**Hand-over note: public medical stores, driverless forklift**

The national medical supply agency is tendering for its regional stores. Night shifts can't be staffed, so it wants a driverless forklift truck, an AGV that stacks pallets by itself. We would build 200 a year.

**Work**
- Rated load 1,500 kg at 600 mm load centre. The tender wants the permitted load at full height declared.
- Pallets 800 × 1,200 and 1,000 × 1,200 mm, entered from the short side, many with bottom boards. They stand on the floor and in racks.
- Fork tops must reach 4.1 m, in 40 s or less with the rated load.
- Pallets stand up to 40 mm off line and lean up to 2.5° toward or away from the truck. The truck must correct both without driving again.
- Travel at 1.5 m/s. Laden, it must stop within 1.5 m.
- Five hours between charges, at a mean draw of 1 kW.

**Building**
- Smooth, level, dry concrete, 5 to 35 °C.
- Doors and goods lift: 1.5 m wide, 3.3 m high. The lift cabin is 2.8 m deep, and the truck rides in it unladen with its forks on. The lift allows 3,000 kg.
- Turning radius no more than 2.0 m.

**People and rules**
- Staff walk in the same aisles. The tender calls for ISO 3691-4.
- A storekeeper on foot must be able to drive, steer and lift by hand when the automatic system is off.
- Forks and attachments must interchange with the agency's stock: ISO 2328 class 2A, 407 mm over the fork bars.

**Our shop**
We build welded steel warehouse trucks. This volume won't carry hardened moulds, and no machine here can bore a large frame after welding.

The designer's answer:

**Getting the load back over the wheels**

The lift cabin and the door decide the layout. A counterbalanced truck carries its forks ahead of mast and front wheels. With a 141 mm mast, 105 mm of wheel radius, a 1,394 mm wheelbase, 406 mm of tail and 1,070 mm forks it is 3,116 mm long, too long for a 2.8 m cabin. A straddle truck takes the pallet between its legs. A 1,000 mm pallet with 50 mm of play each side, two 110 mm legs and a 98 mm scanner guard on each makes 1,516 mm, too wide for the door. With the legs under the forks instead it would pass, but bottom boards would foul them.

So the mast rolls along the legs by 590 mm. Run out, the fork face stands 53 mm ahead of the leg tips, and any pallet can be taken from the floor. The truck then lifts it over the 262 mm legs and draws it in. The load centre moves from 768 mm ahead of the load axle to 178 mm. A scissor reach on the carriage would do the same, but with it extended the payload's moment on the raised mast grows from 13.2 to about 21.9 kN m. I keep the reach at floor level.

Run out, the rated load takes 1,500 × 768 / 1,394 = 826 kg off the drive end. Twelve steel slabs, about 680 kg, stand under and behind the battery and beside the drive, and put some 580 kg back there. I estimate that 500 kg or a little more then stays on the drive end. Without the slabs it would lift.

Four rollers, 605 mm apart along the legs, guide the mast. The payload alone puts 14.7 × 1,418 / 605 = 34.5 kN on the front pair, and the mast adds roughly 9, so each front roller carries about 22 kN. I estimate 620 MPa contact stress on the rail. That surface needs an endurance test.

**The mast**

A single-stage mast would stand over 4 m high. Three stages would fit, but add a pair of channels and their weight. Two stages pass the door: 2,920 mm lowered, over the rod screws. The inner frame rises 2,250 mm and chains double that, so the fork tops run from 70 to 4,570 mm.

The payload's couple is 14.7 kN × 0.898 m = 13.2 kN m. Each upright is a 141 × 50 × 16 channel with a modulus of 113,600 mm³, so it sees 58 MPa. At full lift the frames overlap by 390 mm between rollers. The sheaves' offset gives back 2.8 kN m, so each top roller carries 10.4 / 0.39 / 2 = 13.3 kN.

Two 40 mm plungers stand outside the uprights. With the frames' own weight I estimate 38.5 kN, or 153 bar on 2,513 mm². A pump of 11 l/min raises them at 73 mm/s and the forks at 146, so full lift takes 31 s. That is 2.8 kW of oil power, from a 4 kW motor.

**Tilt and side shift**

The fork frame slides on two 60 mm chromed shafts, 300 mm apart, and the lower one is the tilt pivot. The payload's 10.7 kN m about it needs 50 kN from a cylinder with a 213 mm lever: 123 bar on an 80/35 mm rod side. The upper shaft bends most at the cylinder's eye. The forks' pull gives 5.0 kN m and the cylinder's slant 3.0, together 5.9 kN m or about 280 MPa, so the shafts are quenched and tempered 42CrMo4, which yields at 650 at this diameter. Their fatigue strength under the chrome has still to be calculated. For side shift I allow 0.15 friction on about 74 kN of bush load, 11 kN. The 50/25 mm cylinder gives 22 kN on its rod side at 150 bar, and at most 39 on its full bore at the relief valve's 200. A diverter on the carriage lets both movements share two hoses.

**Drive, and steering under a gantry**

Rolling resistance of 2 % on about 4.1 t is 0.8 kN, or 105 N m at the 260 mm wheel. A 1.5 kW motor through 25:1 gives 140 N m continuously at lower speeds and 450 at peak. At 2,800 rpm the truck does 1.5 m/s, where 1.5 kW leaves about 120 N m. The 27 N m brake gives 27 × 25 / 0.13 = 5.2 kN at the tyre: 0.9 m to stop, and about 1.2 m with 0.2 s of reaction. The tyre must grip for that: laden it has at most some 15 kN on it, so 5.2 needs a friction of 0.35, and more as braking forks-first and the castors relieve it. How much they take off must be worked out before release.

With the wheel turned ±90° the truck pivots about its load axle, which gives the smallest radius. If the castors carried nothing, the unladen truck would put about 17 kN on the wheel, and scrubbing would need 17 kN × 0.6 × 105 mm / 4 = 270 N m. The servo gives 250 lasting and 500 peak through a 50:1 reducer and an 86/17 gear pair. The drive hangs in a crossed-roller ring.

Lidar, control box and screen sit on a gantry behind the mast. A tiller linked to the wheel would have to swing ±90° into its columns. Mine steers by wire: it swings ±45°, the wheel follows through twice the angle, and the head clears the gantry by about 40 mm. A gas spring raises the arm, and a switch brakes the truck at both ends of its drop.

Three low scanners watch the floor, and a rubber edge runs along the legs and round the rear. The scanner field on the leading side is muted only below 0.1 m/s. The carrier behind the rear rubber is sized for a 750 N push and a 500 N foot.

**What two hundred a year allows**

Chassis, mast and gantry are laser-cut plate, folded sheet and sawn sections, welded. S355 goes into the main load path, S235 into shells, covers, gantry and slabs. Since large frames can't be bored afterwards, the carriage and fork plates are bored first and welded on mandrels. Shims fill the gap at the mast's feet, and bronze pads in the roller stubs are set to the widths measured after welding. The drive plate is laser-cut, then milled: ring, reducer and encoder seats are cut in one set-up, which fixes the gear centres. The rear cover is vacuum-formed ABS. The tiller hood and head shells are moulded in aluminium tools.

Motors, gearbox, cylinders, bearings, forks and sensors are bought. Hoses reach the mast in an energy chain of 125 mm radius lying on its side under the deck, because the lift hose must not bend tighter than 85. The carriage's hoses climb the right upright and pass over a pulley.

The chassis gets its wheels and the slabs around the battery, then the drive is lowered through a 340 mm hole in the deck. Power panel, pump pack and the slabs beside the drive follow. The complete mast rolls in from the leg tips, and bolted stops close the rails. Fork frame, battery, tiller, gantry and covers come last. For service the tiller hood comes off first; then the rear cover lifts 55 mm and draws off rearward under the tiller.

**Check against the brief**

Two changes required below before release are not yet in the model: it still needs the tip sensors, and it lacks the load limit at height.

- Rated load, 1,500 kg at 600 mm: to be tested. At full height with the mast drawn in I estimate sideways tipping at only about 9°, so the load must be derated there and the figure declared. Before release it must be worked out, for the mast run out too, and proved on a tilt table, and the truck must refuse to lift more, under hand control as well.
- Pallets: met; taken beyond the legs, 53 mm clear of their tips.
- Fork height: met, 4,570 mm for the 4,100 asked. Lift time: 31 s calculated, to be tested.
- Correction: met, ±50 mm and ±3° for 40 mm and 2.5°. From their lowest position the forks must first rise about 10 mm before they can tilt fully down.
- Speed: 1.5 m/s calculated, with no margin. Stopping: about 1.2 m calculated, if the drive tyre grips. Both to be tested.
- Five hours: 24 V × 280 Ah = 6.72 kWh. Five hours at 1 kW take 5.0 and leave a quarter in reserve; 210 Ah would be emptied. The eight cells, each 174 × 72 × 207 mm, make a row 576 mm long, which fits the 209 × 800 × 368 mm case with room for the battery's electronics. The five hours are to be tested.
- Door and lift: met. Width over the scanner guards is 1,296 mm of 1,500, height 2,920 of 3,300 and length over the forks 2,448 of 2,800.
- Mass: to be weighed. I allow 2,300 kg, but my tally of pieces comes nearer 2,600. Both are under 3,000.
- Turning radius: met, 1,817 mm at the rubber edge, under 2,000.
- 5 to 35 °C: to be tested.
- ISO 2328 class 2A: the 407 mm over the bars is met. A notch at the upper bar's middle, 16 mm wide and 13 deep, locates attachments, which could slide sideways without it. Interchange is missed so far, because stock forks lack the tip sensors. Before release the truck must work without those sensors; how it then sets a pallet down has to be worked out, since the load hides the place from the pallet camera. Notch and forks are both to be tested with the agency's stock.
- Hand control: tiller and keypad cover driving, steering and lifting; to be tested with the navigation computer off.
- ISO 3691-4: to be tested.

One more trade-off: with the rated load run out, each load wheel carries about 1,780 kg. Its tyre takes 2,200 standing but only 1,500 at 6 km/h. Unless the mast is down and home, the truck is held to 0.3 m/s. Whether the tyre takes 1,780 kg at that speed is still open: its maker must say, or the tyre must grow.

design.py (build123d, millimetres) builds the pieces and their assembly, and ends with product, the parts list, where each made piece names the folder of its shop programs. Part 1 of 8:

FILE: design.py
"""Autonomous reach stacker, 1500 kg at 600 mm: moving two-stage mast, tilting and shifting forks, one steered drive wheel.

x runs from the load wheels' axle toward the drive end, z up from the floor. Mast and forks stand drawn in and 600 mm up.
"""

import functools
import math

from build123d import *


SIDES = (-1, 1)
PITCH = {3: 0.5, 4: 0.7, 5: 0.8, 6: 1, 8: 1.25, 10: 1.5, 12: 1.75, 16: 2}
CLEAR = {3: 3.4, 4: 4.5, 5: 5.5, 6: 6.6, 8: 9, 10: 11, 12: 13.5, 16: 17.5}
PANEL_HOLE, PANEL_THREAD, PANEL_NECK = 22.5, 22, 36  # IEC 60947-5-1 panel devices
GROMMET_HOLE, BUSH_HOLE, TIGHT = 40, 16, 0.03
CABLE_SLOT, RIVET_NUT = (36, 110, 12), (11, 12)  # M8 rivet nut: hole, length
CLINCH = {4: (5.4, 7.9, 2), 6: (8.7, 11, 4)}  # self-clinching nuts: hole, body, height
WASHER, STUB_WASHER, BACKREST_WASHER = (6.4, 12, 1.6), (8.4, 16, 1.6), (13, 24, 2.5)  # ISO 7089 M6, M8 and M12
BIG_NUT = (16, 24, 14.8)  # ISO 4032 M16

# Legs
LEG_IN, LEG_OUT, LEG_BOTTOM, LEG_TOP, LEG_TIP, LEG_HEEL = 440, 550, 65, 262, -115, 1270
LEG_PLATE_T, LEG_SHELL_T, LEG_BEND_R = 15, 8, 10
LEG_HEIGHT, LEG_WELL = LEG_TOP - LEG_BOTTOM, LEG_OUT - LEG_IN - LEG_PLATE_T - LEG_SHELL_T
NOSE_R, NOSE_T, NOSE_BACK, NOSE_LOW = 60, 5, -40, 170
LOAD_WHEEL_D, LOAD_WHEEL_W = 210, 80
LOAD_HUB_D, TYRE_BAND_D, TYRE_PRESS = 160, 172, 0.09  # the band's bore is ordered 0.05 to 0.15 under size, which adds to the press
LOAD_WHEEL_Y, LOAD_WHEEL_Z = LEG_IN + LEG_PLATE_T + LEG_WELL / 2, LOAD_WHEEL_D / 2
LOAD_BEARING = (35, 80, 21)  # 6307
AXLE_HOLE, AXLE_HEAD_D, AXLE_HEAD_T, AXLE_SCREWS, AXLE_COLLAR_T = 35.3, 68, 6, [(-26, 0), (26, 0)], 3.2
GUARD_T, GUARD_LOW, GUARD_SLIT, GUARD_TOP = 3, 92, 152, 255
GUARD_PLAN = [(200, 0), (125, 0), (-5, 95), (-107, 95), (-107, 8)]
GUARD_SCREWS, SCANNER_AT, SCANNER_SCREWS = [(165, 118), (165, 232)], (-55, 52), [(-20, 0), (20, 0)]
SCANNER_W, SCANNER_H, SCANNER_EYE = 60, 145, 40
SCANNER_LEAD, LEG_LEAD_HOLE = (15, 220), (1315, 205)
EDGE_W, EDGE_H, EDGE_Z, EDGE_FRONT, EDGE_JOINT = 40, 40, 68, 204, 1216
EDGE_SCREWS, EDGE_SCREW_Z = (300, 710, 1120), 75
EDGE_STRIP = (EDGE_JOINT - EDGE_FRONT, 6, 16)

# Channels of uprights and rails, and their rollers
ROLLER, ROLLER_TRACK, REACH_ROLLER, RAIL_TRACK = (45, 107.7, 30), 109, (55, 123, 38), 124
CHANNEL_H, CHANNEL_T, RAIL_H = 50, 16, 56
CHANNEL_W = ROLLER_TRACK + 2 * CHANNEL_T
UPRIGHT, RAIL = (CHANNEL_W, CHANNEL_H, CHANNEL_T), (RAIL_TRACK + 2 * CHANNEL_T, RAIL_H, CHANNEL_T)
WEB_GAP, REACH_COLLAR, MAST_COLLAR, CARRIAGE_COLLAR, TOP_COLLAR = 3.5, 2.5, 20.5, 4.5, 8.5  # from a roller's face to its channel's web, and from its back to what carries it
PAD, PAD_SEAT, PAD_PLAY = (29.8, 16), (30, 15), 0.25  # a bronze pad in each stub's end takes the side load on the web
PAD_SCREW, PAD_CORE, PAD_THREAD = (10, 20), 8.5, 18  # from behind, it sets the pad 3 either way, to the widths measured on the welded frames
STUB_SPIGOT = (25, 10)  # it places each stub, and is welded in its hole from behind
RAIL_Z, RAIL_END, RAIL_STOP_X, RAIL_STOP_T, RAIL_STOP_SCREWS = 157, 1280, -40, 12, [(0, -20), (0, 20)]

# Body
BODY_FRONT, BODY_SEAM, BODY_REAR, BODY_Y, BODY_T = 820, 1376, 1655, 450, 10
SIDE_EDGE = [(BODY_FRONT, LEG_TOP), (BODY_SEAM, LEG_TOP), (BODY_SEAM, 404), (1334, 937, 25), (1170, 935, 400), (1060, 913, 400), (886, 862, 70)]
VENT_T, VENT_EDGE = 4, [(853, 547), (1074, 669, 40), (1057, 895), (895, 848, 60)]
VENTS, VENT_W, VENT_END, VENT_SLANT = [(786, 106), (745, 76), (704, 46)], 12, 1044, 9
HATCH_AT, HATCH_SIZE, HATCH_T, HATCH_BOX, HATCH_WINDOW = (1111, 442), (364, 184), 3, (274, 170, 36), (-65, 0, 110, 110)
CHARGER = (216, 118, 15)
CHARGER_SCREWS, CHARGER_STUDS = [(-95, 30), (95, -30)], [(-80, 0), (-50, 0)]
CONTACT, CONTACTS_AT, PILOT, PILOTS_AT = (150, 22, 4), [(0, -38), (0, 38)], (50, 14, 4), [(-46, 12), (46, 12)]
HATCH_BOX_T, HATCH_SCREWS = 2, [(i * 166, k * 76) for i in SIDES for k in SIDES]
HARNESS_HOLE = (1222, 590)
CORNER, SKIRT_R, SKIRT_SIDE_Z, SKIRT_KNEE = 120, 15, 315, (1407, 362)
NOTCH_FOOT, NOTCH_SHOULDER, NOTCH_Z = 1390, 1425, 140
REAR_HATCH_Z, REAR_HATCH, REAR_WINDOW = 158, (-222, 222, -88, 102), (300, 110)
REAR_HATCH_SCREWS = [(i * 195, k * 47) for i in SIDES for k in SIDES]
REAR_GUARD, REAR_GUARD_Z, REAR_GUARD_SCREWS, REAR_SCANNER_X = (72, 90, 104), 100, [(-30, 30), (30, 30)], 39
REAR_SCANNER_H, REAR_LEAD_Z, REAR_HOOP_W, REAR_GUARD_R, REAR_GUARD_LIP = 88, 170, 10, 18, (14, 50, 24)
DECK_T, DECK_FRONT, DRIVE_HOLE = 25, 880, 340
DECK_UNDER = LEG_TOP - DECK_T
FRONT_WALL_T, FRONT_WALL_TOP = 8, 835
BULKHEAD_X, BULKHEAD_T, BULKHEAD_TOP = 1170, 25, 943
BAY_X = BULKHEAD_X + BULKHEAD_T
BATTERY_HOLE, HOSE_SLOT, LEAD_SLOT = (330, 856), (1222, -285), (1282, 325)
BATTERY_X, BATTERY, FLOOR_WEIGHT_T, WALL_WEIGHT_T, WEIGHT_W = 997, (209, 800, 368), 100, 60, 860
CORNER_WEIGHT, CORNER_WEIGHT_T, FLOOR_WEIGHT_W, FLOOR_WEIGHTS = [(1612, 232), (1612, 324), (1512, 424)], 80, 720, 2
LEFT_WEIGHT_X, LEFT_WEIGHTS, RIGHT_WEIGHT_X, RIGHT_WEIGHTS = 1450, 4, 1330, 5
WEIGHT_STUDS, STUD_END = [(1490, 335), (1570, 275)], 20
BATTERY_Z = LEG_TOP + FLOOR_WEIGHTS * FLOOR_WEIGHT_T
BATTERY_TOP = BATTERY_Z + BATTERY[2]
BATTERY_PLUG, PLUG_X, PLUG_NOSE, POLE_X, POLE_Y = (55, 84, 40), 1065, 25, 1042, 25
BATTERY_SCREWS_Y, FLOOR_WEIGHT_SCREWS_Y = (-250, 250), (-150, 150)
WALL_WEIGHT_SCREWS = [(-150, 330), (150, 330), (-200, 808), (200, 808)]
LID_T, LID_W, LID_TOP, LID_SCREWS_Y, LID_LIP_Z, LID_HANDLE = 2, 876, BULKHEAD_TOP + 2, (-380, 380), 815, (1095, -110)
LID_PATH = [(DECK_FRONT - LID_T, 800), (DECK_FRONT - LID_T, 845), (985, 845), (1010, 902), (1150, LID_TOP), (1333, LID_TOP)]
HANDLE_SCREWS = [(0, -75), (0, 75)]
BUMPER_T, BUMPER_REAR, BUMPER_R, BUMPER_LIP = 6, 1760, 330, 22  # the rear edge's face stands 70 behind the scanner's guard
BUMPER_LUG, BUMPER_LUG_HOLES, BUMPER_LUG_T = (80, 60), [(68, -15), (68, 15)], 10
BUMPER_LUGS = [(BODY_SEAM - 22, s * LEG_IN, s * 90) for s in SIDES] + [(BODY_REAR - 15, s * 286, 0) for s in SIDES]
REAR_EDGE_SCREWS = [(1420, s * (LEG_OUT - 12)) for s in SIDES] + [(BUMPER_REAR - 12, y) for y in (-180, 180)]

# Rear cover: each facet is a point on it and its outward direction
COVER_FRONT, COVER_REAR, COVER_SHEET, COVER_WALL, SADDLE_Z = 1335, 1642, 6, 3, 815
COVER_BACK = ((COVER_REAR, 0, LEG_TOP), (1, 0, 0.05))
COVER_FACETS = [((1618, 0, 745), (0.5, 0, 1)), ((1400, 0, SADDLE_Z), (0.03, 0, 1))]
COVER_SIDE_FACETS = [((COVER_FRONT, 438, LEG_TOP), (0.03, 1, 0)), ((COVER_REAR, 324, LEG_TOP), (1, 1, 0.05)), ((1525, 432, 690), (0.65, 0.6, 0.8))]
CONSOLE = ((1480, 0, 825), (1, 0, 0.65))
SHOULDER_TOP, SHOULDER_FACETS = ((COVER_FRONT, 0, 950), (0.05, 0, 1)), [((COVER_FRONT, 420, 950), (0.06, 1, 0.04)), ((1395, 405, 930), (1, 1, 0.7))]
RECESS_DEPTH, RECESS_LOW, RECESS_Y, RECESS_CORNER = 14, 415, 160, 24
KNOB_AT, KEY_AT, COVER_SCREWS_Y = (-335, 118), (-275, 48), (-200, 200)
KNOB_RING_D, RATING_PLATE, RATING_PLATE_AT = 40, (80, 50, 0.5), (310, 102)
TROUGH_Z, TROUGH_Y, COVER_LIFT = 770, 141, 55  # the trough lets the cover rise over the skirt and draw off under the tiller
STAY_T, STAY_Z, STAY_SCREW_X, COVER_LUG, COVER_SCREW_Z = 15, (900, 935), 1358, (20, 40), 286

# Drive and steering
WHEELBASE, DRIVE_WHEEL_D, DRIVE_WHEEL_W, WHEEL_BOLTS = 1394, 260, 105, (90, 5)
DRIVE_Z, GEARBOX_LOW, GEAR_Z, GEAR_W, LAYSHAFT_Y = DRIVE_WHEEL_D / 2, 268, 310, 24, 85
MODULE, GEAR_TEETH, PINION_TEETH, BACKLASH = 3, 86, 17, 0.2
PINION_W = 32
STEER_X = MODULE * (GEAR_TEETH + PINION_TEETH) / 2
SLEW, SLEW_INNER_BOLTS, SLEW_OUTER_BOLTS, SLEW_COUNTERBORE = (115, 240, 28), (139, 6), (217, 12, 15), (14, 8.6)  # crossed roller ring RU178
SLEW_Z, SLEW_SEAT, GEARBOX_SPIGOT = GEAR_Z + GEAR_W + 2, (SLEW[1] + 0.06, 3), 8
SLEW_TOP = SLEW_Z + SLEW[2]
DRIVE_PLATE_Z, DRIVE_PLATE_T, DRIVE_PLATE_X, DRIVE_PLATE_HOLE = SLEW_TOP - SLEW_SEAT[1], 20, (-169, 201), 180
RISER_Y, RISER_T, RISER_L, RISER_SCREWS_X, TOOLING_HOLES = 200, 25, 320, (-130, 0, 130), [(i * 130, k * 140) for i in SIDES for k in SIDES]
FLANGE_D, FLANGE_H, FLANGE_T, MOTOR_PILOT, MOTOR_BOLTS = 200, 40, 16, 110, (182, 4, 45)
MOTOR_Z, MOTOR_D, MOTOR_H, ROTOR_D = SLEW_TOP + FLANGE_H, 160, 260, 90
BRAKE_D, BRAKE_H, BRAKE_DISC_D, BRAKE_BOLTS, ENCODER_H, ENCODER_BOLTS = 150, 55, 115, (132, 3), 28, (72, 2, 90)
STEER_PILOT, STEER_BOLTS, STEER_SHAFT, REDUCER_H, SERVO_H, SERVO_D = 50, (70, 4, 45), 22, 105, 125, 58
STEER_ENCODER_PILOT, STEER_ENCODER_BOLTS, STEER_ENCODER_H, STEER_ENCODER_TURN = 60, (78, 3), 70, -9 * 360 / GEAR_TEETH  # nine teeth round from the pinion
STEER_ENCODER_AT = Rot(0, 0, STEER_ENCODER_TURN) * Pos(STEER_X, 0, DRIVE_PLATE_T)
KEYWAY, SERVO_KEYWAY = (6, 2.8), (5, 2.3)  # DIN 6885
STEER_STOP, STEER_STOP_AT, STEER_EAR = (25, 25, 28), (30, 185), (185, 24)
CASTOR_AT, CASTOR_D, CASTOR_W, CASTOR_TRAIL, CASTOR_HEAD_Z = (1470, 335), 125, 45, 32, 150
CASTOR_SCREWS = [(i * 38, k * 38) for i in SIDES for k in SIDES]

# Hydraulic supply and power panel
PACK_AT, TANK, TANK_WALL, MANIFOLD, PUMP_MOTOR, PUMP_FLANGE = (1318, -338), (200, 180, 345), 3, (150, 180, 70), (140, 200), (116, 170)
VALVE_Y, PORT_Y, BANJO = (-57, -19, 19, 57), [28 * k - 50 for k in range(5)], (14, 62)  # a banjo's tail: off the face, and its length
POPPETS_Y, SPOOLS_Y, SPOOL_COILS, COIL = VALVE_Y[::3], VALVE_Y[1:3], (12, 60), (36, 46)
SPOOL_CAVITY, SPOOL_PITCH = [(19.05, 14), (15.9, 29), (14.3, 43), (12.7, 56)], 25.4 / 16  # four-way cartridge cavity SAE 08, 3/4-16 UNF: each step and its depth
MANIFOLD_Z, PACK_BOLTS, TANK_SCREWS = LEG_TOP + 6 + TANK[2], [(i * 48, k * 76) for i in SIDES for k in SIDES], [(i * 66, k * 80) for i in SIDES for k in SIDES]
PORT_Z, PACK_BRACKET_T, PACK_SCREWS_X = MANIFOLD_Z + MANIFOLD[2] / 2, 10, (-41, 41)
POWER_PLATE_AT, POWER_PLATE, POWER_PLATE_T = (100, 595), (640, 380), 8
POWER_X = BAY_X + POWER_PLATE_T
POWER_PLATE_SCREWS = [(i * 300, k * 170) for i in SIDES for k in SIDES]
EAR, EAR_T, TERMINAL_H = 9, 3, 14
INVERTER, SERVO_DRIVER, CONTACTOR, FUSE, CONVERTER, SMALL_FUSE = (140, 150, 52), (90, 130, 52), (60, 60, 52), (80, 36, 52), (130, 70, 52), (40, 30, 52)
PUMP_INVERTER_AT, TRACTION_INVERTER_AT, SERVO_DRIVER_AT = (-115, 540), (70, 540), (230, 530)
CONTACTOR_AT, FUSE_AT, CONVERTER_AT, BODY_BOARD_AT = (170, 710), (305, 755), (-50, 710), (358, 540)
CONTROL_FUSE_AT, STEERING_FUSE_AT, KEY_FUSE_AT, KEY_RELAY_AT = (78, 728), (78, 688), (70, 768), (-40, 768)
STOP_RELAY, BUS_BLOCK, TERMINAL_BLOCK, COVER_SOCKET, KEY_RELAY = (120, 36, 52), (140, 36, 52), (110, 36, 52), (40, 30, 52), (60, 30, 52)
SAFETY_CONTACTOR_AT, STOP_RELAY_AT, BUS_BLOCK_AT, SAFETY_BLOCK_AT, COVER_SOCKET_AT = (285, 690), (160, 432), (-15, 432), (315, 432), (-140, 765)
POWER_UNITS = [(INVERTER, PUMP_INVERTER_AT), (INVERTER, TRACTION_INVERTER_AT), (SERVO_DRIVER, SERVO_DRIVER_AT), (CONTACTOR, CONTACTOR_AT), (FUSE, FUSE_AT), (CONVERTER, CONVERTER_AT),
               (SMALL_FUSE, CONTROL_FUSE_AT), (SMALL_FUSE, STEERING_FUSE_AT), (CONTACTOR, SAFETY_CONTACTOR_AT), (STOP_RELAY, STOP_RELAY_AT), (BUS_BLOCK, BUS_BLOCK_AT),
               (TERMINAL_BLOCK, SAFETY_BLOCK_AT), (COVER_SOCKET, COVER_SOCKET_AT), (KEY_RELAY, KEY_RELAY_AT), (SMALL_FUSE, KEY_FUSE_AT)]
BOARD, BOARD_R, BOARD_T, SPACER_H = (100, 80), 3, 1.6, 10
BOARD_OUTPUTS, BOARD_SUPPLY, BOARD_INPUTS = [(12 * k - 30, 31) for k in range(6)], (-24, -31), (24, -31)
BOARD_HOLES = [(i * 45, k * 35) for i in SIDES for k in SIDES]

# Reach carriage
REACH, REACH_T, REACH_LOW, REACH_HIGH, REACH_ROLLERS_X = 590, 20, 90, 232, (635, 1240)  # each front roller carries 22 kN under the rated load: 620 MPa on its rail
REACH_Y = LEG_IN - CHANNEL_T - WEB_GAP - REACH_ROLLER[2] - REACH_COLLAR - REACH_T
REACH_FRONT, REACH_REAR, REACH_CROSS_X, REACH_FLOOR_T, FOOT_TOP = 600, 1275, 790, 8, 330
FLOOR_BAY = [(REACH_REAR, 130), (1205, 60, 30)]  # room for the drive to swing
FOOT_T, FOOT_BOLTS = 20, [(640, 290), (700, 290), (760, 290), (755, RAIL_Z)]
FOOT_SHIM = 2  # 0.5 to 4 thick, chosen to fill what the two weldments leave
FOOT_DOWEL, FOOT_DOWEL_AT = (20, 40), (670, 290)  # with the foot bearing on the cross plate, it takes the mast's moment
LUG_T, LUG_GAP, LUG_R, SHORT_LUG, LONG_LUG = 15, 40, 28, 45, 110
PIN_D, PIN_HOLE, PIN_HEAD_D, PIN_HEAD_T, PIN_SCREW_R = 25, 25.3, 52, 5, 20
REACH_RAM_Y, REACH_RAM_Z, REACH_RAM = 195, 180, (60, 50, 30)  # barrel, bore, rod
REACH_ROD_X, REACH_CAP_X = REACH_CROSS_X + REACH_T + SHORT_LUG, BODY_REAR - BODY_T - SHORT_LUG
WIRE_ENCODER, REACH_ENCODER_AT, LIFT_ENCODER_X = (60, 60, 60), (1130, 100), 726
LIFT_ENCODER, LIFT_PLUG_AT = (100, 60, 100), (18, 27)  # its plug is on its side, clear of the lowered carriage
ENCODER_SHELF, ENCODER_LEAD_HOLE = (98, 150), (-90, 125)
TEE, TEE_AT = (50, 36, 30), (60, 120)
TRACK_END, TRACK_WINDOW, TRACK_TAB_T, TRACK_SCREWS = (40, 84, 26), (64, 18), 3, [(32, -22), (32, 22)]  # the energy chain's end links
TRACK_R, TRACK_Y, TRACK_FIXED_X, TRACK_MOVING_X, HOSE_R = 125, -210, 980, 1270, 100  # it lies on its side, round the lift hose's least radius of 85
TRACK_Z, TRACK_BEND_X = (REACH_LOW + REACH_FLOOR_T + DECK_UNDER) / 2, TRACK_MOVING_X - (TRACK_END[0] + REACH) / 2
TRACK_LANES = [(24, 14), (11, 10), (-11, 10), (0, 8), (-20, 6), (-27, 4)]  # height in the chain and diameter: lift hose, two carriage hoses, three leads
TRACK_BRACKET, TRACK_BRACKET_T, FLOOR_CLAMP, FLOOR_CLAMP_AT = (-15, 42, 112), 12, (30, 130, 20), (1245, -202)
LIMIT_SWITCH, LIMIT_NUT, SENSING_GAP, HOME_SWITCH_X = (18, 1, 70), (18, 24, 4), 3, 1235  # thread, pitch, length; the reach carriage covers it for the last 40 of its way in
DOWN_SWITCH_AT, SWITCH_POST, SWITCH_FLAG = (-243, 430), (44, 10), (20, 30, 250)  # the inner frame covers it until the forks are 700 up

# Mast
MAST_X, MAST_Y, UPRIGHT_L, STROKE, RAISED = 690, REACH_Y - FOOT_SHIM - FOOT_T, 2765, 2250, 300
MAST_BACK, INNER_Y = MAST_X + CHANNEL_W / 2, MAST_Y - CHANNEL_T - WEB_GAP - ROLLER[2] - MAST_COLLAR
INNER_LOW = REACH_LOW + 5 + RAISED
INNER_TOP, OUTER_TOP, INNER_TIES_Z = INNER_LOW + UPRIGHT_L, REACH_LOW + UPRIGHT_L, (450, 1525, 2420)
ROLLER_END, TOP_ROLLER, TOP_TRACK, TOP_TRACK_L = 60, (40, 77.7, 30), (103, 42, 12), 2400  # one pair of rollers at the inner frame's foot, one at the outer frame's top
TOP_STUB, TOP_STUB_SCREWS = (ROLLER_TRACK - 0.4, 8), [(i * 42, k * 14) for i in SIDES for k in SIDES]
INNER_TIE, OUTER_TIE_Z, OUTER_TIE_X, OUTER_TIE = (90, 20), 1215, 800, (100, 10, 105)
TOP_TIE_Z, TOP_TIE_X, TOP_TIE_Y, HEAVY_T, GUSSET_T = 2600, (810, 885), 360, 40, 15
CROWN_X, CROWN_Y, CROWN_BAY = (655, 895), 412, (745, 212)
LIFT_RAM_Y, LIFT_RAM_Z, LIFT_RAM_TOP, LIFT_RAM = MAST_Y + 45, 420, 2850, (60, 50, 40)
ROD_HOLE, ROD_SLEEVE, ROD_WASHER = 25, (16.5, 22, HEAVY_T + 0.5), (17, 50, 3)  # each rod floats 1.5 sideways, on a sleeve that is chosen 0.5 longer than its crown plate is thick
SEAT, SEAT_T, SEAT_SPIGOT, SEAT_GUSSET_H, ELBOW_DROP = (100, 85), 20, 30, 45, 53
STRAP_Z, STRAP_W, STRAP_T, STRAP_SCREWS_X = 2590, 30, 3, (-57, 57)
CHAIN_Y, SHEAVE_X, SHEAVE_R, SHEAVE_Z = 135, 785, 65, INNER_TOP - LONG_LUG
SHEAVE_BEARING, SHEAVE_WEB, SHIM_T = (25, 62, 17), 3, 1.4  # 6305
PULLEY_X, PULLEY_Y, PULLEY_R, PULLEY_GROOVES = 845, 192, 100, ((-12, 10), (12, 10), (0, 8))
GROOVE_PLAY, KEEPER = 0.6, (20, 30, 35)
ANCHOR_HEAD, ANCHOR_L, ANCHOR_STAND = 35, 165, 100  # the carriage's anchors take up 85 of chain wear
HOSE_CLAMP, HOSE_STAND, HOSE_CLAMP_Y, HOSE_CLAMPS_Z, CARRIAGE_CLAMP_Z = (34, 44, 30), 25, 312, (1550, 2050), 965
HOSE_X, HOSE_BRACKET, HOSE_BRACKET_T, HOSE_BRACKET_Z, GLAND_X = PULLEY_X + PULLEY_R, (105, 70), 8, TOP_TIE_Z + 16, 972
PIPE_D, PIPE_THREAD, PIPE_KNEES, FERRULE = 10, 14, (30, 105, 125), (18, 55)

# Carriage, tilt frame and fork frame
CARRIAGE_Y, PLATE_T, CARRIAGE_X, CARRIAGE_Z, CARRIAGE_ROLLERS_Z = INNER_Y - CHANNEL_T - WEB_GAP - ROLLER[2] - CARRIAGE_COLLAR - 25, 25, (600, 720), 1185, (760, 1140)
SHELF_Z, SHELF_X, YOKE_BAR_H, RIB_X = 830, (605, 745), 75, 665
SHAFT_X, PIVOT_Z, SHAFT_SPAN, SHAFT_D, SHAFT_L, BUSH_D, EYE_R = 548, 750, 300, 60, 712, 65, 45
CHEEK_Y, STILE_Y, TILT_TIE, TILT, SHIFT = CARRIAGE_Y - 30, CARRIAGE_Y + 82, (15, 120, 860), 3, 50
BUSH_FLANGE, EYE_BUSH_L, BUSH_BORE, SHAFT_SEAT, SHAFT_LEAD, DIMPLE = 4.5, 35, SHAFT_D + 0.3, SHAFT_D + 0.2, 1.5, (10.5, 5)
TILT_PIN = (700, SHELF_Z + PLATE_T + SHORT_LUG)
TILT_RAM, SHIFT_RAM, SHIFT_RAM_AT = (92, 80, 35), (60, 50, 25), (555, 872)
TILT_RAM_L = math.dist(TILT_PIN, (SHAFT_X, PIVOT_Z + SHAFT_SPAN))
SHIFT_RAM_SCREWS = [(i * 24, k * 24) for i in SIDES for k in SIDES]
DIVERTER, DIVERTER_AT, PALLET_CAMERA = (60, 56, 55), (655, 82), (90, 20, 34)
CARRIAGE_NODE, NODE_AT = (106, 40, 30), (645, -115)
FORK_FACE, FORK_TOP, FORK_L, FORK_T, FORK_Y, FORK_TIP_T, FORK_TAPER = 422, 670, 1070, 40, 190, 10, 450
FORK_W, FORK_NOSE_R, LOAD_CENTRE = 100, 25, 600
SENSOR_NOTCH, SENSOR_SUNK, FORK_BORE, FORK_BORE_R, FORK_LEAD_Z = (60, 14), 7, 6, 30, 890
LATCH_THREAD, LATCH_PIN_D, LATCH_NOTCH_W, LATCH_STROKE = 20, 12, 14, 12
BAR_X, BAR_LOW, BAR_SPAN, LIP_T, LIP_H, BACK_BAR_T = FORK_FACE + FORK_T, FORK_TOP - FORK_T + 76, 407, 16, 13, 20  # ISO 2328 class 2A
BAR_TOP, UPPER_BAR, LOWER_BAR, LIP_R, HOOK_H, HOOK_PLAY = BAR_LOW + BAR_SPAN, (1000, 120), (640, 100), 2, 27, 1
FORK_STATIONS = [s * y for s in SIDES for y in (130, FORK_Y, 250)]
ATTACHMENT_NOTCH_W = 16  # at the upper bar's middle, it locates attachments
FORK_STOP, FORK_STOP_AT, FORK_STOP_SCREWS = (40, 70, 12), (325, 1045), [(0, -18), (0, 18)]  # a fork that meets it is still wholly on the lower bar
BACKREST_X, BACKREST_D, BACKREST_T, BACKREST_Z, BACKREST_R = 455, 55, 8, (935, 1620), 100
BACKREST_Y, END_BLOCK_REAR = UPPER_BAR[0] / 2 + BACKREST_WASHER[2], 515
BACKREST_BOLTS, BACKREST_RAIL_Z, SLATS_Y, END_BLOCK_T = [(493, 965), (493, 1080)], 1290, (-330, -110, 110, 330), 20

# Tiller
TILLER_X, TILLER_Z, TILLER_TUBE, TILLER_TOP, TILLER_DROP = 1430, 1025, (50, 60, 6), 1285, 70
BRIDGE_TOP, BRIDGE_LOW, BRIDGE_REAR, BRIDGE_T, BRIDGE_FOOT_T = 935, 831, 1615, 6, 10
BRIDGE_SCREWS = [(i * 155, z) for i in SIDES for z in (850, 910)]
HOOD_Y, HOOD_WALL, HOOD_SCREWS, HOOD_DRAFT, HOOD_PULL = 137, 3, [(1492, 900), (1595, 840)], 2, 12
HOOD_RIM = [(1345, BRIDGE_TOP + 3), (1345, 818), (1484, 818), (1620, 750)]
HOOD_PROFILE = [(1626, 700), (1654, 900, 60), (1625, 966, 45), (1345, 976, 14), (1271, 700)]
HOOD = Pos(HOOD_RIM[-1][0], 0, HOOD_RIM[-1][1]) * Rot(0, HOOD_PULL, 0)
TILLER_BEARING, HOUSING_D, HOUSING_H, HOUSING_BOLTS, SENSOR_BOLTS = (25, 52, 15), 76, 60, (94, 4), (64, 2, 45)  # 6205
DISC_D, DISC_HOLE, DISC_T, DISC_TOP, YOKE_T, YOKE_Y, PIVOT_D = 130, 26, 12, 977, 8, 30.5, 16
PIVOT_L, PIVOT_CAP = 80, (44, 2.5)
SWIVEL, SWIVEL_PIN, SWIVEL_PIN_R = 45, (12, 24), 44
CIRCLIP, CIRCLIP_GROOVE, CIRCLIP_Z = (23.9, 30, 1.2), 1.3, BRIDGE_TOP + 10 - HOUSING_H  # DIN 471 25
FRICTION_RING, WAVE_WASHER, WAVE_PRESS = (32.4, 72, 18), (60, 71, 0.5, 2.4), 0.2  # the washer: bore, outside, strip, height
BRAKE_SWITCH, BRAKE_SWITCH_R, BRAKE_WINDOW = (8, 1, 40), 18, 9  # thread, pitch, length; it finds a window in the arm at each end of the drop
SWIVEL_STOP = math.radians(SWIVEL) + 2 * math.asin(SWIVEL_PIN[0] / 2 / SWIVEL_PIN_R)
SWIVEL_STOPS = [(SWIVEL_PIN_R * math.cos(SWIVEL_STOP), s * SWIVEL_PIN_R * math.sin(SWIVEL_STOP)) for s in SIDES]
TILLER_STOP_T, TILLER_STOP_H = 12, round(TILLER_Z - DISC_TOP - TILLER_TUBE[0] / 2 * math.tan(math.radians(TILLER_DROP / 2)), 1)
STRUT_FOOT, STRUT_HEAD, STRUT_Y = (TILLER_X + 10, 992), (TILLER_X, 1180), -45
HEAD_Z, HEAD_H, HEAD_W, HEAD_D, GRIP_D, GRIP_Z, GRIP_SPAN, THROTTLE_W = 1200, 245, 92, 76, 30, 200, 436, 32
HEAD_WALL, HEAD_DRAFT, WING_D, HEAD_SCREWS_Z = 3, 3, 40, (22, 68)
SHELL_SCREWS = [(s * x, y, depth / 2) for s in SIDES for x, y, depth in ((105, 80, WING_D), (135, 195, GRIP_D))]
GATE_X, GATE_RELIEF = 15, (10, 0.8)  # a notch in each shell's rim takes the other's gate stub
SWITCH_CASE, SWITCH_TAB_T, SWITCH_SCREWS = (60, 50, 40), 3, [(-22, 164), (22, 164)]
THROTTLE_SHAFT, THROTTLE_SQUARE, THROTTLE_TURN, BELLY_STEM, BELLY_TRAVEL = 10, (6, 20), 35, (12, 38), 6
THROTTLE_Y, BELLY_Z = HEAD_W / 2 + 1, HEAD_H + BELLY_TRAVEL + 1
KEYPAD, KEYPAD_Z, KEYPAD_LEAD_Z = (64, 100, 2), 165, 135
HEAD_PLATE_H, HEAD_PLATE_T, HEAD_PLATE_SCREWS = 200, 2, [(s * 22, y) for s in SIDES for y in (45, 185)]

# Gantry
ARM_X, ARM_TUBE, ARM_LOW, ARM_KNEE, ARM_BOLTS_Z, ARM_COVER_SCREWS_Z = 1225, (90, 60, 4), 652, 1125, (740, 815, 890), (695, 1030)
BOX_FRONT, BOX_REAR, BOX_LOW, BOX_TOP, BOX_Y, BOX_SIDE_T, BOX_T, DOOR_T = 1366, 1584, 1555, 1940, 378, 6, 3, 2
BOX_IN, COLUMN_X, COLUMN_W, COLUMN_LOW, ARM_ELBOW, ARM_TOP, COLUMN_HOLE_Z = BOX_Y - BOX_SIDE_T, 1411, 90, 1262, 1275, 1330, 1385
CRANK = Vector(COLUMN_X - ARM_X, BODY_Y - BOX_Y, ARM_ELBOW - ARM_KNEE)
CRANK_SCREWS, COVER_STRIP_T, SIDE_COVER_T = (65, 185), 2, 2
DUCT_LOW, DUCT_FOOT, DUCT_D = 1355, 20, 80  # a wedge, clear of the lowered tiller's grips
DUCT_LEAN = math.atan((DUCT_D - DUCT_FOOT) / (BOX_LOW - DUCT_LOW))
BOX_SIDE_X, LAMP_Z, SPEAKER_Z, STOP_Z = 1478, 1862, 1740, 1602
GRILLE_R, GRILLE_W, GRILLE_SLOT, GRILLE_DIAGONAL = 15, 6, 26, 44
DEVICE_WINDOW = 54  # it clears the collar and contact block of a 22 mm device, which fits panels of 1 to 6
SCREEN, SCREEN_Z, BUTTON_Z, BUTTON_Y, LATCH_AT = (268, 170), 1733, 1603, 150, (326, 1665)
SCREEN_SCREWS = [(i * 127, k * 60) for i in SIDES for k in SIDES]
DOOR_FLANGE, DOOR_GAP, DOOR_SWING, KEEPER_BAR, CAM, CAM_SQUARE = 26, 1, 90, 20, (42, 4), 8
HINGE_X, HINGES_Y, HINGE, KNUCKLE_D = BOX_REAR - DOOR_FLANGE - DOOR_GAP / 2, (-220, 220), (20, 60, 3), 12  # on the roof
HINGE_SCREWS = {s: [(s * 11.5, k * 18) for k in SIDES] for s in SIDES}
DOOR_SCREWS = {s: [(HINGE_X + x, middle + y) for middle in HINGES_Y for x, y in HINGE_SCREWS[s]] for s in SIDES}
COMPUTER, SAFETY_CONTROLLER, NETWORK_SWITCH = (200, 140, 60), (150, 100, 60), (110, 60, 60)
COMPUTER_AT, SAFETY_AT, NETWORK_AT, BOX_BOARD_AT = (-150, 1790), (100, 1820), (110, 1680), (-150, 1640)
FUSE_BLOCK, FUSE_BLOCK_AT, INJECTOR, INJECTOR_AT = (150, 36, 52), (40, 1612), (50, 30, 52), (-35, 1680)
BOX_UNITS = [(COMPUTER, COMPUTER_AT), (SAFETY_CONTROLLER, SAFETY_AT), (NETWORK_SWITCH, NETWORK_AT), (FUSE_BLOCK, FUSE_BLOCK_AT), (INJECTOR, INJECTOR_AT)]
MOUNTING_PLATE, MOUNTING_T = (-285, 205, 1585, 1885), 6
POST_X, POST_TUBE, POST_TOP, POST_PLATE_T = 1458, (80, 60, 3), 2130, 6
POST_SCREWS = [(i * 35, k * 48) for i in SIDES for k in SIDES]
LIDAR_X, LEVEL_GAP, LEVEL_SCREWS, LIDAR_SCREWS = 1512, 12, [(-85, -40), (-85, 40), (70, 0)], [(-30, -30), (30, 30)]
PLATFORM_X, PLATFORM_W, CAMERA_Z, CAMERA_X, CAMERA_SCREWS_Y = (1409, 1645), 120, 2057, 1562, (-45, 45)
POST_LEADS_Z, LIDAR_LEAD = (CAMERA_Z - 32, POST_TOP - 30), 15
REAR_PROJECTOR_X, SIDE_PROJECTOR_AT, ANTENNA_X = 1625, (1495, 325), 1532


class Outline(BaseSketchObject):
    """A polygon; a corner's third number rounds it."""

    def __init__(self, *corners, mode=Mode.ADD):
        if sum(a[0] * b[1] - a[1] * b[0] for a, b in zip(corners, corners[1:] + corners[:1])) < 0:
            corners = corners[::-1]
        face = Face(Wire.make_polygon([c[:2] for c in corners]))
        for x, y, radius in (c for c in corners if len(c) == 3):
            face = face.fillet_2d(radius, [face.vertices().sort_by_distance((x, y, 0))[0]])
        super().__init__(face, mode=mode)


class Span(Outline):
    """A rectangle from x0 to x1 and y0 to y1."""

    def __init__(self, x0, x1, y0, y1, radius=0, mode=Mode.ADD):
        super().__init__(*[(x, y, radius) if radius else (x, y) for x, y in ((x0, y0), (x1, y0), (x1, y1), (x0, y1))], mode=mode)


class Folded(Outline):
    """The section of bent sheet: it lies to the left of the path, with one inside radius."""

    def __init__(self, path, thickness, radius, mode=Mode.ADD):
        points = [Vector(*p) for p in path]
        ways = [(b - a).normalized() for a, b in zip(points, points[1:])]
        lefts = [Vector(-w.Y, w.X) for w in ways]
        near, far = [path[0]], [tuple(points[0] + lefts[0] * thickness)[:2]]
        for point, a, b in zip(points[1:], lefts, lefts[1:]):
            turns_left = a.cross(b).Z > 0
            across = point + (a + b) * (thickness / (1 + a.dot(b)))
            near.append((point.X, point.Y, radius + thickness * turns_left))
            far.append((across.X, across.Y, radius + thickness * (not turns_left)))
        super().__init__(*near, path[-1], tuple(points[-1] + lefts[-1] * thickness)[:2], *far[::-1], mode=mode)


class Block(BasePartObject):
    """A box from x0 to x1, y0 to y1 and z0 to z1."""

    def __init__(self, x0, x1, y0, y1, z0, z1, mode=Mode.ADD):
        corner = (min(x0, x1), min(y0, y1), min(z0, z1))
        super().__init__(Solid.make_box(abs(x1 - x0), abs(y1 - y0), abs(z1 - z0), Plane(corner)), mode=mode)


class Round(BasePartObject):
    """A cylinder along an axis, from one distance to another."""

    def __init__(self, d, start, end, axis=(0, 0, 1), mode=Mode.ADD):
        super().__init__(Solid.make_cylinder(d / 2, end - start, Plane(Vector(axis) * start, z_dir=axis)), mode=mode)


X, Y, Z = (1, 0, 0), (0, 1, 0), (0, 0, 1)
CUT = Mode.SUBTRACT


def holes(places, d):
    with Locations(*places):
        Circle(d / 2, mode=CUT)


def drilled(places, d, depth, into=(0, 0, -1)):
    with Locations(*places):
        Round(d, 0, depth, into, mode=CUT)


def tapped(places, d, depth, into=(0, 0, -1)):
    """Blind threads, with the core hole two pitches deeper."""
    drilled(places, d, depth, into)
    drilled(places, round(d - PITCH[d] + 0.001, 1), depth + 2 * PITCH[d], into)


def circle(d, count, start=0):
    return [(d / 2 * math.cos(a), d / 2 * math.sin(a)) for a in (math.radians(start + 360 * k / count) for k in range(count))]


def moved(places, x=0, y=0):
    return [(x + a, y + b) for a, b in places]


def level(places, z):
    return [(x, y, z) for x, y in places]


def both_sides(half):
    """A whole outline from its corners on the +y side."""
    return [*half, *[(c[0], -c[1], *c[2:]) for c in reversed(half)]]


def ears(size, at=(0, 0)):
    """The two screws of a flanged case."""
    return [(at[0] + s * (size[0] / 2 + EAR), at[1]) for s in SIDES]


def datum(x, y=0):
    """A sketch plane on which the truck's own measures hold, with the piece's origin at (x, y)."""
    return Plane((-x, -y, 0))


def aim(point, way, x_dir=None):
    """A place whose z points this way."""
    return Location(Plane(point, x_dir, way) if x_dir else Plane(point, z_dir=way))


def side(s, y, thickness, x=0, z=0):
    """A plate drawn in x and z, with its inner face at y on side s."""
    return Pos(x, s * y + thickness * (s > 0), z) * Rot(90, 0, 0)


def cross(x, y=0, z=0):
    """A plate drawn in y and z, with its front face at x."""
    return aim((x, y, z), X, Y)


def mirrored(shape):
    with BuildPart() as piece:
        mirror(shape, Plane.XZ)
    return piece.part


def plate(length, width, thickness, radius=0):
    with BuildPart() as piece:
        with BuildSketch():
            Span(-length / 2, length / 2, -width / 2, width / 2, radius)
        extrude(amount=thickness)
    return piece.part


def ring(bore, outside, width, edge=0):
    with BuildPart() as piece:
        Round(outside, 0, width)
        Round(bore, 0, width, mode=CUT)
        if edge:
            chamfer(piece.edges().filter_by(GeomType.CIRCLE), edge)
    return piece.part


def turned(*profile):
    """The half section (radius, z) of a round piece, on the XZ plane."""
    with BuildSketch(Plane.XZ) as section:
        Outline(*profile)
    return section.sketch


# Legs


def make_leg_plate():
    with BuildPart() as piece:
        with BuildSketch():
            Outline((LEG_TIP, LEG_BOTTOM), (BODY_SEAM, LEG_BOTTOM), (BODY_SEAM, LEG_TOP), (LEG_TIP, LEG_TOP, NOSE_R))
            holes([(0, LOAD_WHEEL_Z)], AXLE_HOLE)
            holes([LEG_LEAD_HOLE], GROMMET_HOLE)
        extrude(amount=LEG_PLATE_T)
    return piece.part


@functools.cache
def make_right_leg_shell():
    """Outer wall and top of the leg; y = 0 is the wall's outside."""
    width, bend = LEG_WELL + LEG_SHELL_T, LEG_BEND_R + LEG_SHELL_T
    with BuildPart() as piece:
        with BuildSketch(Plane.YZ.offset(NOSE_BACK)):
            Folded([(0, LEG_BOTTOM), (0, LEG_TOP), (-width, LEG_TOP)], LEG_SHELL_T, LEG_BEND_R)
        extrude(amount=LEG_HEEL + width - NOSE_BACK)
        with BuildSketch():
            Outline((LEG_HEEL, 0), (LEG_HEEL, -bend - 2), (LEG_HEEL + LEG_BEND_R + 2, -bend - 2), (LEG_HEEL + LEG_WELL, -width), (LEG_HEEL + width, -width), (LEG_HEEL + width, 0))
        extrude(amount=LEG_TOP, mode=CUT)
        with BuildSketch(Plane.XZ):
            Outline((LEG_TIP, LEG_BOTTOM), (NOSE_BACK, LEG_BOTTOM), (NOSE_BACK, LEG_TOP - bend - 4), (LEG_TIP, LEG_TOP - bend - 4, NOSE_R - 20))
        extrude(amount=LEG_SHELL_T)
        with BuildSketch(Plane.XZ):
            with Locations((0, LOAD_WHEEL_Z)):
                Circle(AXLE_HOLE / 2)
            with Locations(*moved(AXLE_SCREWS, 0, LOAD_WHEEL_Z), *[(x, EDGE_SCREW_Z) for x in EDGE_SCREWS]):
                Circle(6 / 2)
            with Locations(*GUARD_SCREWS):
                Circle(8 / 2)
            with Locations(SCANNER_LEAD):
                Circle(BUSH_HOLE / 2)
        extrude(amount=LEG_SHELL_T, mode=CUT)
    return piece.part


def make_left_leg_shell():
    return mirrored(make_right_leg_shell())


def make_leg_nose():
    with BuildPart() as piece:
        with BuildSketch():
            Folded([(NOSE_BACK, LEG_TOP), (LEG_TIP, LEG_TOP), (LEG_TIP, NOSE_LOW)], NOSE_T, NOSE_R - NOSE_T)
        extrude(amount=LEG_WELL)
    return piece.part


def make_leg_end():
    return plate(round(LEG_WELL * math.sqrt(2)), LEG_HEIGHT, LEG_SHELL_T)


def make_edge_strip():
    """Stitch-welded along the leg, it shields the safety edge's rail from above."""
    return plate(*EDGE_STRIP)


def channel(size, length):
    """Rolled mast channel along z: its back lies on y = 0, its flanges point to +y."""
    width, height, wall = size
    with BuildSketch() as section:
        Span(-width / 2, width / 2, 0, height)
        Span(wall - width / 2, width / 2 - wall, wall, height, mode=CUT)
    return extrude(section.sketch, length, mode=Mode.PRIVATE)


def make_rail():
    with BuildPart() as piece:
        add(channel(RAIL, RAIL_END - LEG_TIP))
        drilled([(z, 0, RAIL_STOP_X - LEG_TIP) for _, z in RAIL_STOP_SCREWS], 12, CHANNEL_T, Y)
    return piece.part


def make_rail_stop():
    with BuildPart() as piece:
        with BuildSketch():
            RectangleRounded(40, 80, 4)
            holes(RAIL_STOP_SCREWS, CLEAR[12])
        extrude(amount=RAIL_STOP_T)
    return piece.part


def make_load_wheel_hub():
    _, seat, width = LOAD_BEARING
    r, s, w = (LOAD_HUB_D + TYRE_PRESS) / 2, seat / 2 - 0.01, LOAD_WHEEL_W
    with BuildPart() as piece:
        revolve(turned((s + 1, 0), (r - 1, 0), (r, 1), (r, w - 1), (r - 1, w), (s + 1, w), (s, w - 1), (s, w - width), (s - 5, w - width), (s - 5, width), (s, width), (s, 1)), Axis.Z)
    return piece.part


def make_load_axle():
    r, length = LOAD_BEARING[0] / 2, LEG_OUT - LEG_IN - 1
    with BuildPart() as piece:
        revolve(turned((0, 0), (AXLE_HEAD_D / 2 - 0.5, 0), (AXLE_HEAD_D / 2, 0.5), (AXLE_HEAD_D / 2, AXLE_HEAD_T), (r, AXLE_HEAD_T), (r, AXLE_HEAD_T + length - 1), (r - 1, AXLE_HEAD_T + length), (0, AXLE_HEAD_T + length)), Axis.Z)
        drilled(AXLE_SCREWS, CLEAR[6], AXLE_HEAD_T, Z)
    return piece.part


def make_axle_spacer():
    return ring(LOAD_BEARING[0] + 0.3, 45, LOAD_WHEEL_W - 2 * LOAD_BEARING[2], 0.5)


def make_axle_collar():
    return ring(LOAD_BEARING[0] + 0.3, 45, AXLE_COLLAR_T, 0.5)


@functools.cache
def make_right_guard_wall():
    """Wraps the leg's scanner, with a slit for its fan; y = 0 lies on the leg."""
    with BuildPart() as piece:
        with BuildSketch(Plane.XY.offset(GUARD_LOW)):
            Folded([GUARD_PLAN[-1], *GUARD_PLAN[-2:0:-1], GUARD_PLAN[0]], GUARD_T, 2 * GUARD_T)
        extrude(amount=GUARD_TOP - GUARD_T - GUARD_LOW)
        (x0, y0), (x1, y1) = GUARD_PLAN[1:3]
        with BuildSketch(Plane((x0, y0, 0), (x1 - x0, y1 - y0, 0), (y1 - y0, x0 - x1, 0))):
            Span(40, 400, GUARD_LOW, GUARD_SLIT)
        extrude(amount=200, both=True, mode=CUT)
        drilled([(x, 0, z) for x, z in GUARD_SCREWS], CLEAR[8], GUARD_T, Y)
    return piece.part


def make_left_guard_wall():
    return mirrored(make_right_guard_wall())


def make_guard_top():
    (x0, _), (x1, y1), (x2, _), _ = GUARD_PLAN[1:]
    with BuildPart() as piece:
        with BuildSketch():
            Outline((x0, 0), (x0, GUARD_T), (x1 + 1, y1 + GUARD_T, 8), (x2 - GUARD_T, y1 + GUARD_T, 8), (x2 - GUARD_T, 0))
            holes(moved(SCANNER_SCREWS, *SCANNER_AT), CLEAR[5])
        extrude(amount=GUARD_T)
    return piece.part


def make_guard_foot():
    (x0, _), (x1, y1), (x2, _), _ = GUARD_PLAN[1:]
    with BuildPart() as piece:
        with BuildSketch():
            Outline((x0, 0), (x0, GUARD_T), (x1 + 1, y1 + GUARD_T, 30), (x2 - GUARD_T, y1 + GUARD_T, 40), (x2 - GUARD_T, 18, 10), (45, 18), (55, 0))
        extrude(amount=GUARD_T)
    return piece.part


# Body


def vent_slots():
    for z, length in VENTS:
        with Locations(Pos(VENT_END, z) * Rot(0, 0, VENT_SLANT) * Pos(-length / 2, 0)):
            SlotOverall(length, VENT_W, mode=CUT)


def make_side_plate():
    with BuildPart() as piece:
        with BuildSketch(datum(BODY_FRONT, LEG_TOP)):
            Outline(*SIDE_EDGE)
            vent_slots()
            with Locations((HATCH_AT[0] + HATCH_WINDOW[0], HATCH_AT[1] + HATCH_WINDOW[1])):
                RectangleRounded(*HATCH_WINDOW[2:], 12, mode=CUT)
            holes(moved(HATCH_SCREWS, *HATCH_AT), 6)
            holes([(ARM_X, z) for z in ARM_BOLTS_Z], 10)
            holes([HARNESS_HOLE], GROMMET_HOLE)
        extrude(amount=BODY_T)
    return piece.part


def make_vent_panel():
    with BuildPart() as piece:
        with BuildSketch(datum(*VENT_EDGE[0])):
            Outline(*VENT_EDGE)
            vent_slots()
        extrude(amount=VENT_T)
    return piece.part


def make_hatch_plate():
    with BuildPart() as piece:
        with BuildSketch():
            RectangleRounded(*HATCH_SIZE, 10)
            holes(HATCH_SCREWS, CLEAR[6])
            RectangleRounded(HATCH_BOX[0] - 40, HATCH_BOX[1] - 40, 10, mode=CUT)
        extrude(amount=HATCH_T)
    return piece.part


def make_blanking_plate():
    """It closes the side that has no charging contacts."""
    with BuildPart() as piece:
        with BuildSketch():
            RectangleRounded(*HATCH_SIZE, 10)
            holes(HATCH_SCREWS, CLEAR[6])
        extrude(amount=HATCH_T)
    return piece.part

def make_hatch_box():
    length, width, height = HATCH_BOX
    thickness, radius = HATCH_BOX_T, 3
    with BuildPart() as piece:
        for plane, across, along in ((Plane.XZ, length, width), (Plane.YZ, width, length)):
            with BuildSketch(plane):
                Folded([(across / 2, 0), (across / 2, height), (-across / 2, height), (-across / 2, 0)], thickness, radius)
            extrude(amount=along / 2 - thickness - radius - 1, both=True)
        drilled(level(CHARGER_SCREWS, height), CLEAR[6], thickness)
        drilled(level(CHARGER_STUDS, height), 24, thickness)
    return piece.part


def make_skirt():
    """Origin: on the floor under the middle of its rear face."""
    front, corner, top = BODY_SEAM - BODY_REAR, -CORNER, SIDE_EDGE[2][1]
    bend = (SKIRT_R + BODY_T) * math.tan(math.radians(45 / 2)) + 2
    slant = CORNER * math.sqrt(2)
    with BuildPart() as piece:
        with BuildSketch(Plane.XY.offset(LEG_BOTTOM)):
            Folded([(0, 0), (0, BODY_Y - CORNER), (corner, BODY_Y), (front, BODY_Y)], BODY_T, SKIRT_R)
        extrude(amount=top - LEG_BOTTOM)
        with BuildSketch(Plane.XZ.offset(-BODY_Y)):
            Outline((front, top), (SKIRT_KNEE[0] - BODY_REAR, SKIRT_KNEE[1], 60), (corner - bend, SKIRT_SIDE_Z), (0, SKIRT_SIDE_Z), (0, top))
            Outline((NOTCH_FOOT - BODY_REAR, LEG_BOTTOM), (NOTCH_SHOULDER - BODY_REAR, NOTCH_Z, 15), (corner, NOTCH_Z), (corner, LEG_BOTTOM))
        extrude(amount=BODY_Y, mode=CUT)
        with BuildSketch(Plane((0, BODY_Y - CORNER, 0), (-1, 1, 0), (1, 1, 0))):
            Outline((slant - bend, SKIRT_SIDE_Z), (bend, LEG_TOP), (-BODY_Y, LEG_TOP), (-BODY_Y, SKIRT_SIDE_Z))
            Outline((slant + bend, NOTCH_Z), (slant - 25, NOTCH_Z, 15), (slant - 85, LEG_BOTTOM), (slant + bend, LEG_BOTTOM))
        extrude(amount=-BODY_Y, mode=CUT)
        mirror(about=Plane.XZ)
        with BuildSketch(Plane.YZ):
            with Locations((0, REAR_HATCH_Z)):
                RectangleRounded(*REAR_WINDOW, 15)
                with Locations(*REAR_HATCH_SCREWS):
                    Circle(8 / 2)
        extrude(amount=-BODY_T, mode=CUT)
    return piece.part


def make_rear_hatch():
    with BuildPart() as piece:
        with BuildSketch():
            Span(*REAR_HATCH, 4)
            holes(REAR_HATCH_SCREWS, CLEAR[8])
            holes(moved(REAR_GUARD_SCREWS, 0, REAR_GUARD_Z - REAR_HATCH_Z), CLINCH[6][0])
            holes([(0, REAR_LEAD_Z - REAR_HATCH_Z)], BUSH_HOLE + 2)
        extrude(amount=HATCH_T)
    return piece.part


def make_rear_guard():
    (depth, width, height), (start, end, drop) = REAR_GUARD, REAR_GUARD_LIP
    lip = width / 2 + 2 * GUARD_T
    with BuildPart() as piece:
        with BuildSketch(Plane.XZ):
            Folded([(depth, height), (0, height), (0, 0), (depth, 0)], GUARD_T, GUARD_T)
        extrude(amount=width / 2, both=True)
        fillet(piece.edges().filter_by(Axis.Z).group_by(Axis.X)[-1], REAR_GUARD_R)
        with BuildSketch(Plane.YZ.offset(start)):
            Folded([(lip, height - drop), (lip, height), (-lip, height), (-lip, height - drop)], GUARD_T, GUARD_T)
        extrude(amount=end - start)
        with BuildSketch():
            Span(2 * REAR_HOOP_W, depth - REAR_HOOP_W, REAR_HOOP_W - width / 2, width / 2 - REAR_HOOP_W, REAR_GUARD_R - REAR_HOOP_W)
        extrude(amount=GUARD_T, mode=CUT)
        drilled([(0, y, z) for y, z in REAR_GUARD_SCREWS], CLEAR[6], GUARD_T, X)
        drilled([(0, 0, REAR_LEAD_Z - REAR_GUARD_Z)], BUSH_HOLE, GUARD_T, X)
        drilled([(REAR_SCANNER_X + y, x, height) for x, y in SCANNER_SCREWS], CLEAR[5], GUARD_T)
    return piece.part


def make_deck():
    rear, inside = BODY_REAR - BODY_T, CORNER - BODY_T * (2 - math.sqrt(2))
    with BuildPart() as piece:
        with BuildSketch(datum(WHEELBASE)):
            Outline(*both_sides([(DECK_FRONT, LEG_IN), (rear - inside, LEG_IN, SKIRT_R + 3), (rear, LEG_IN - inside, SKIRT_R + 3)]))
            holes([(WHEELBASE, 0)], DRIVE_HOLE)
            holes([(BATTERY_X, y) for y in FLOOR_WEIGHT_SCREWS_Y], CLEAR[16])
            for s in SIDES:
                holes(moved(CASTOR_SCREWS, CASTOR_AT[0], s * CASTOR_AT[1]), 10)
                holes([(x, s * y) for x, y in WEIGHT_STUDS], 16)
            holes(ears(WIRE_ENCODER, REACH_ENCODER_AT), 5)
            holes([(HOME_SWITCH_X, REACH_Y + REACH_T / 2)], LIMIT_SWITCH[0])
            with Locations(HOSE_SLOT, LEAD_SLOT):
                RectangleRounded(*CABLE_SLOT, mode=CUT)
        extrude(amount=DECK_T)
    return piece.part


def make_front_wall():
    with BuildPart() as piece:
        with BuildSketch(datum(0, LEG_TOP)):
            Span(-LEG_IN, LEG_IN, LEG_TOP, FRONT_WALL_TOP)
            holes([(y, LID_LIP_Z) for y in LID_SCREWS_Y], 6)
        extrude(amount=FRONT_WALL_T)
    return piece.part


def make_bulkhead():
    with BuildPart() as piece:
        with BuildSketch(datum(0, LEG_TOP)):
            Span(-LEG_IN, LEG_IN, LEG_TOP, BULKHEAD_TOP)
            holes(WALL_WEIGHT_SCREWS, CLEAR[16])
            holes(moved(POWER_PLATE_SCREWS, *POWER_PLATE_AT), 8)
            holes(BRIDGE_SCREWS, CLEAR[10])
            with Locations(BATTERY_HOLE):
                RectangleRounded(*CABLE_SLOT, rotation=90, mode=CUT)
        extrude(amount=BULKHEAD_T)
        tapped([(y, BULKHEAD_TOP - LEG_TOP, BULKHEAD_T / 2) for y in LID_SCREWS_Y], 6, 14, (0, -1, 0))
    return piece.part


def shoulder_top(y, out=0):
    """A place on top of the cover, over one of its stays."""
    (x, _, z), way = SHOULDER_TOP
    return aim((STAY_SCREW_X, y, z - way[0] * (STAY_SCREW_X - x)), way) * Pos(0, 0, out)


def cover_back(y, out=0):
    """A place low on the cover's leaning back, over one of its lugs."""
    (x, _, z), way = COVER_BACK
    return aim((x - way[2] * (COVER_SCREW_Z - z), y, COVER_SCREW_Z), way) * Pos(0, 0, out)


def cover_screws(out):
    return [place(y, out) for place in (shoulder_top, cover_back) for y in COVER_SCREWS_Y]
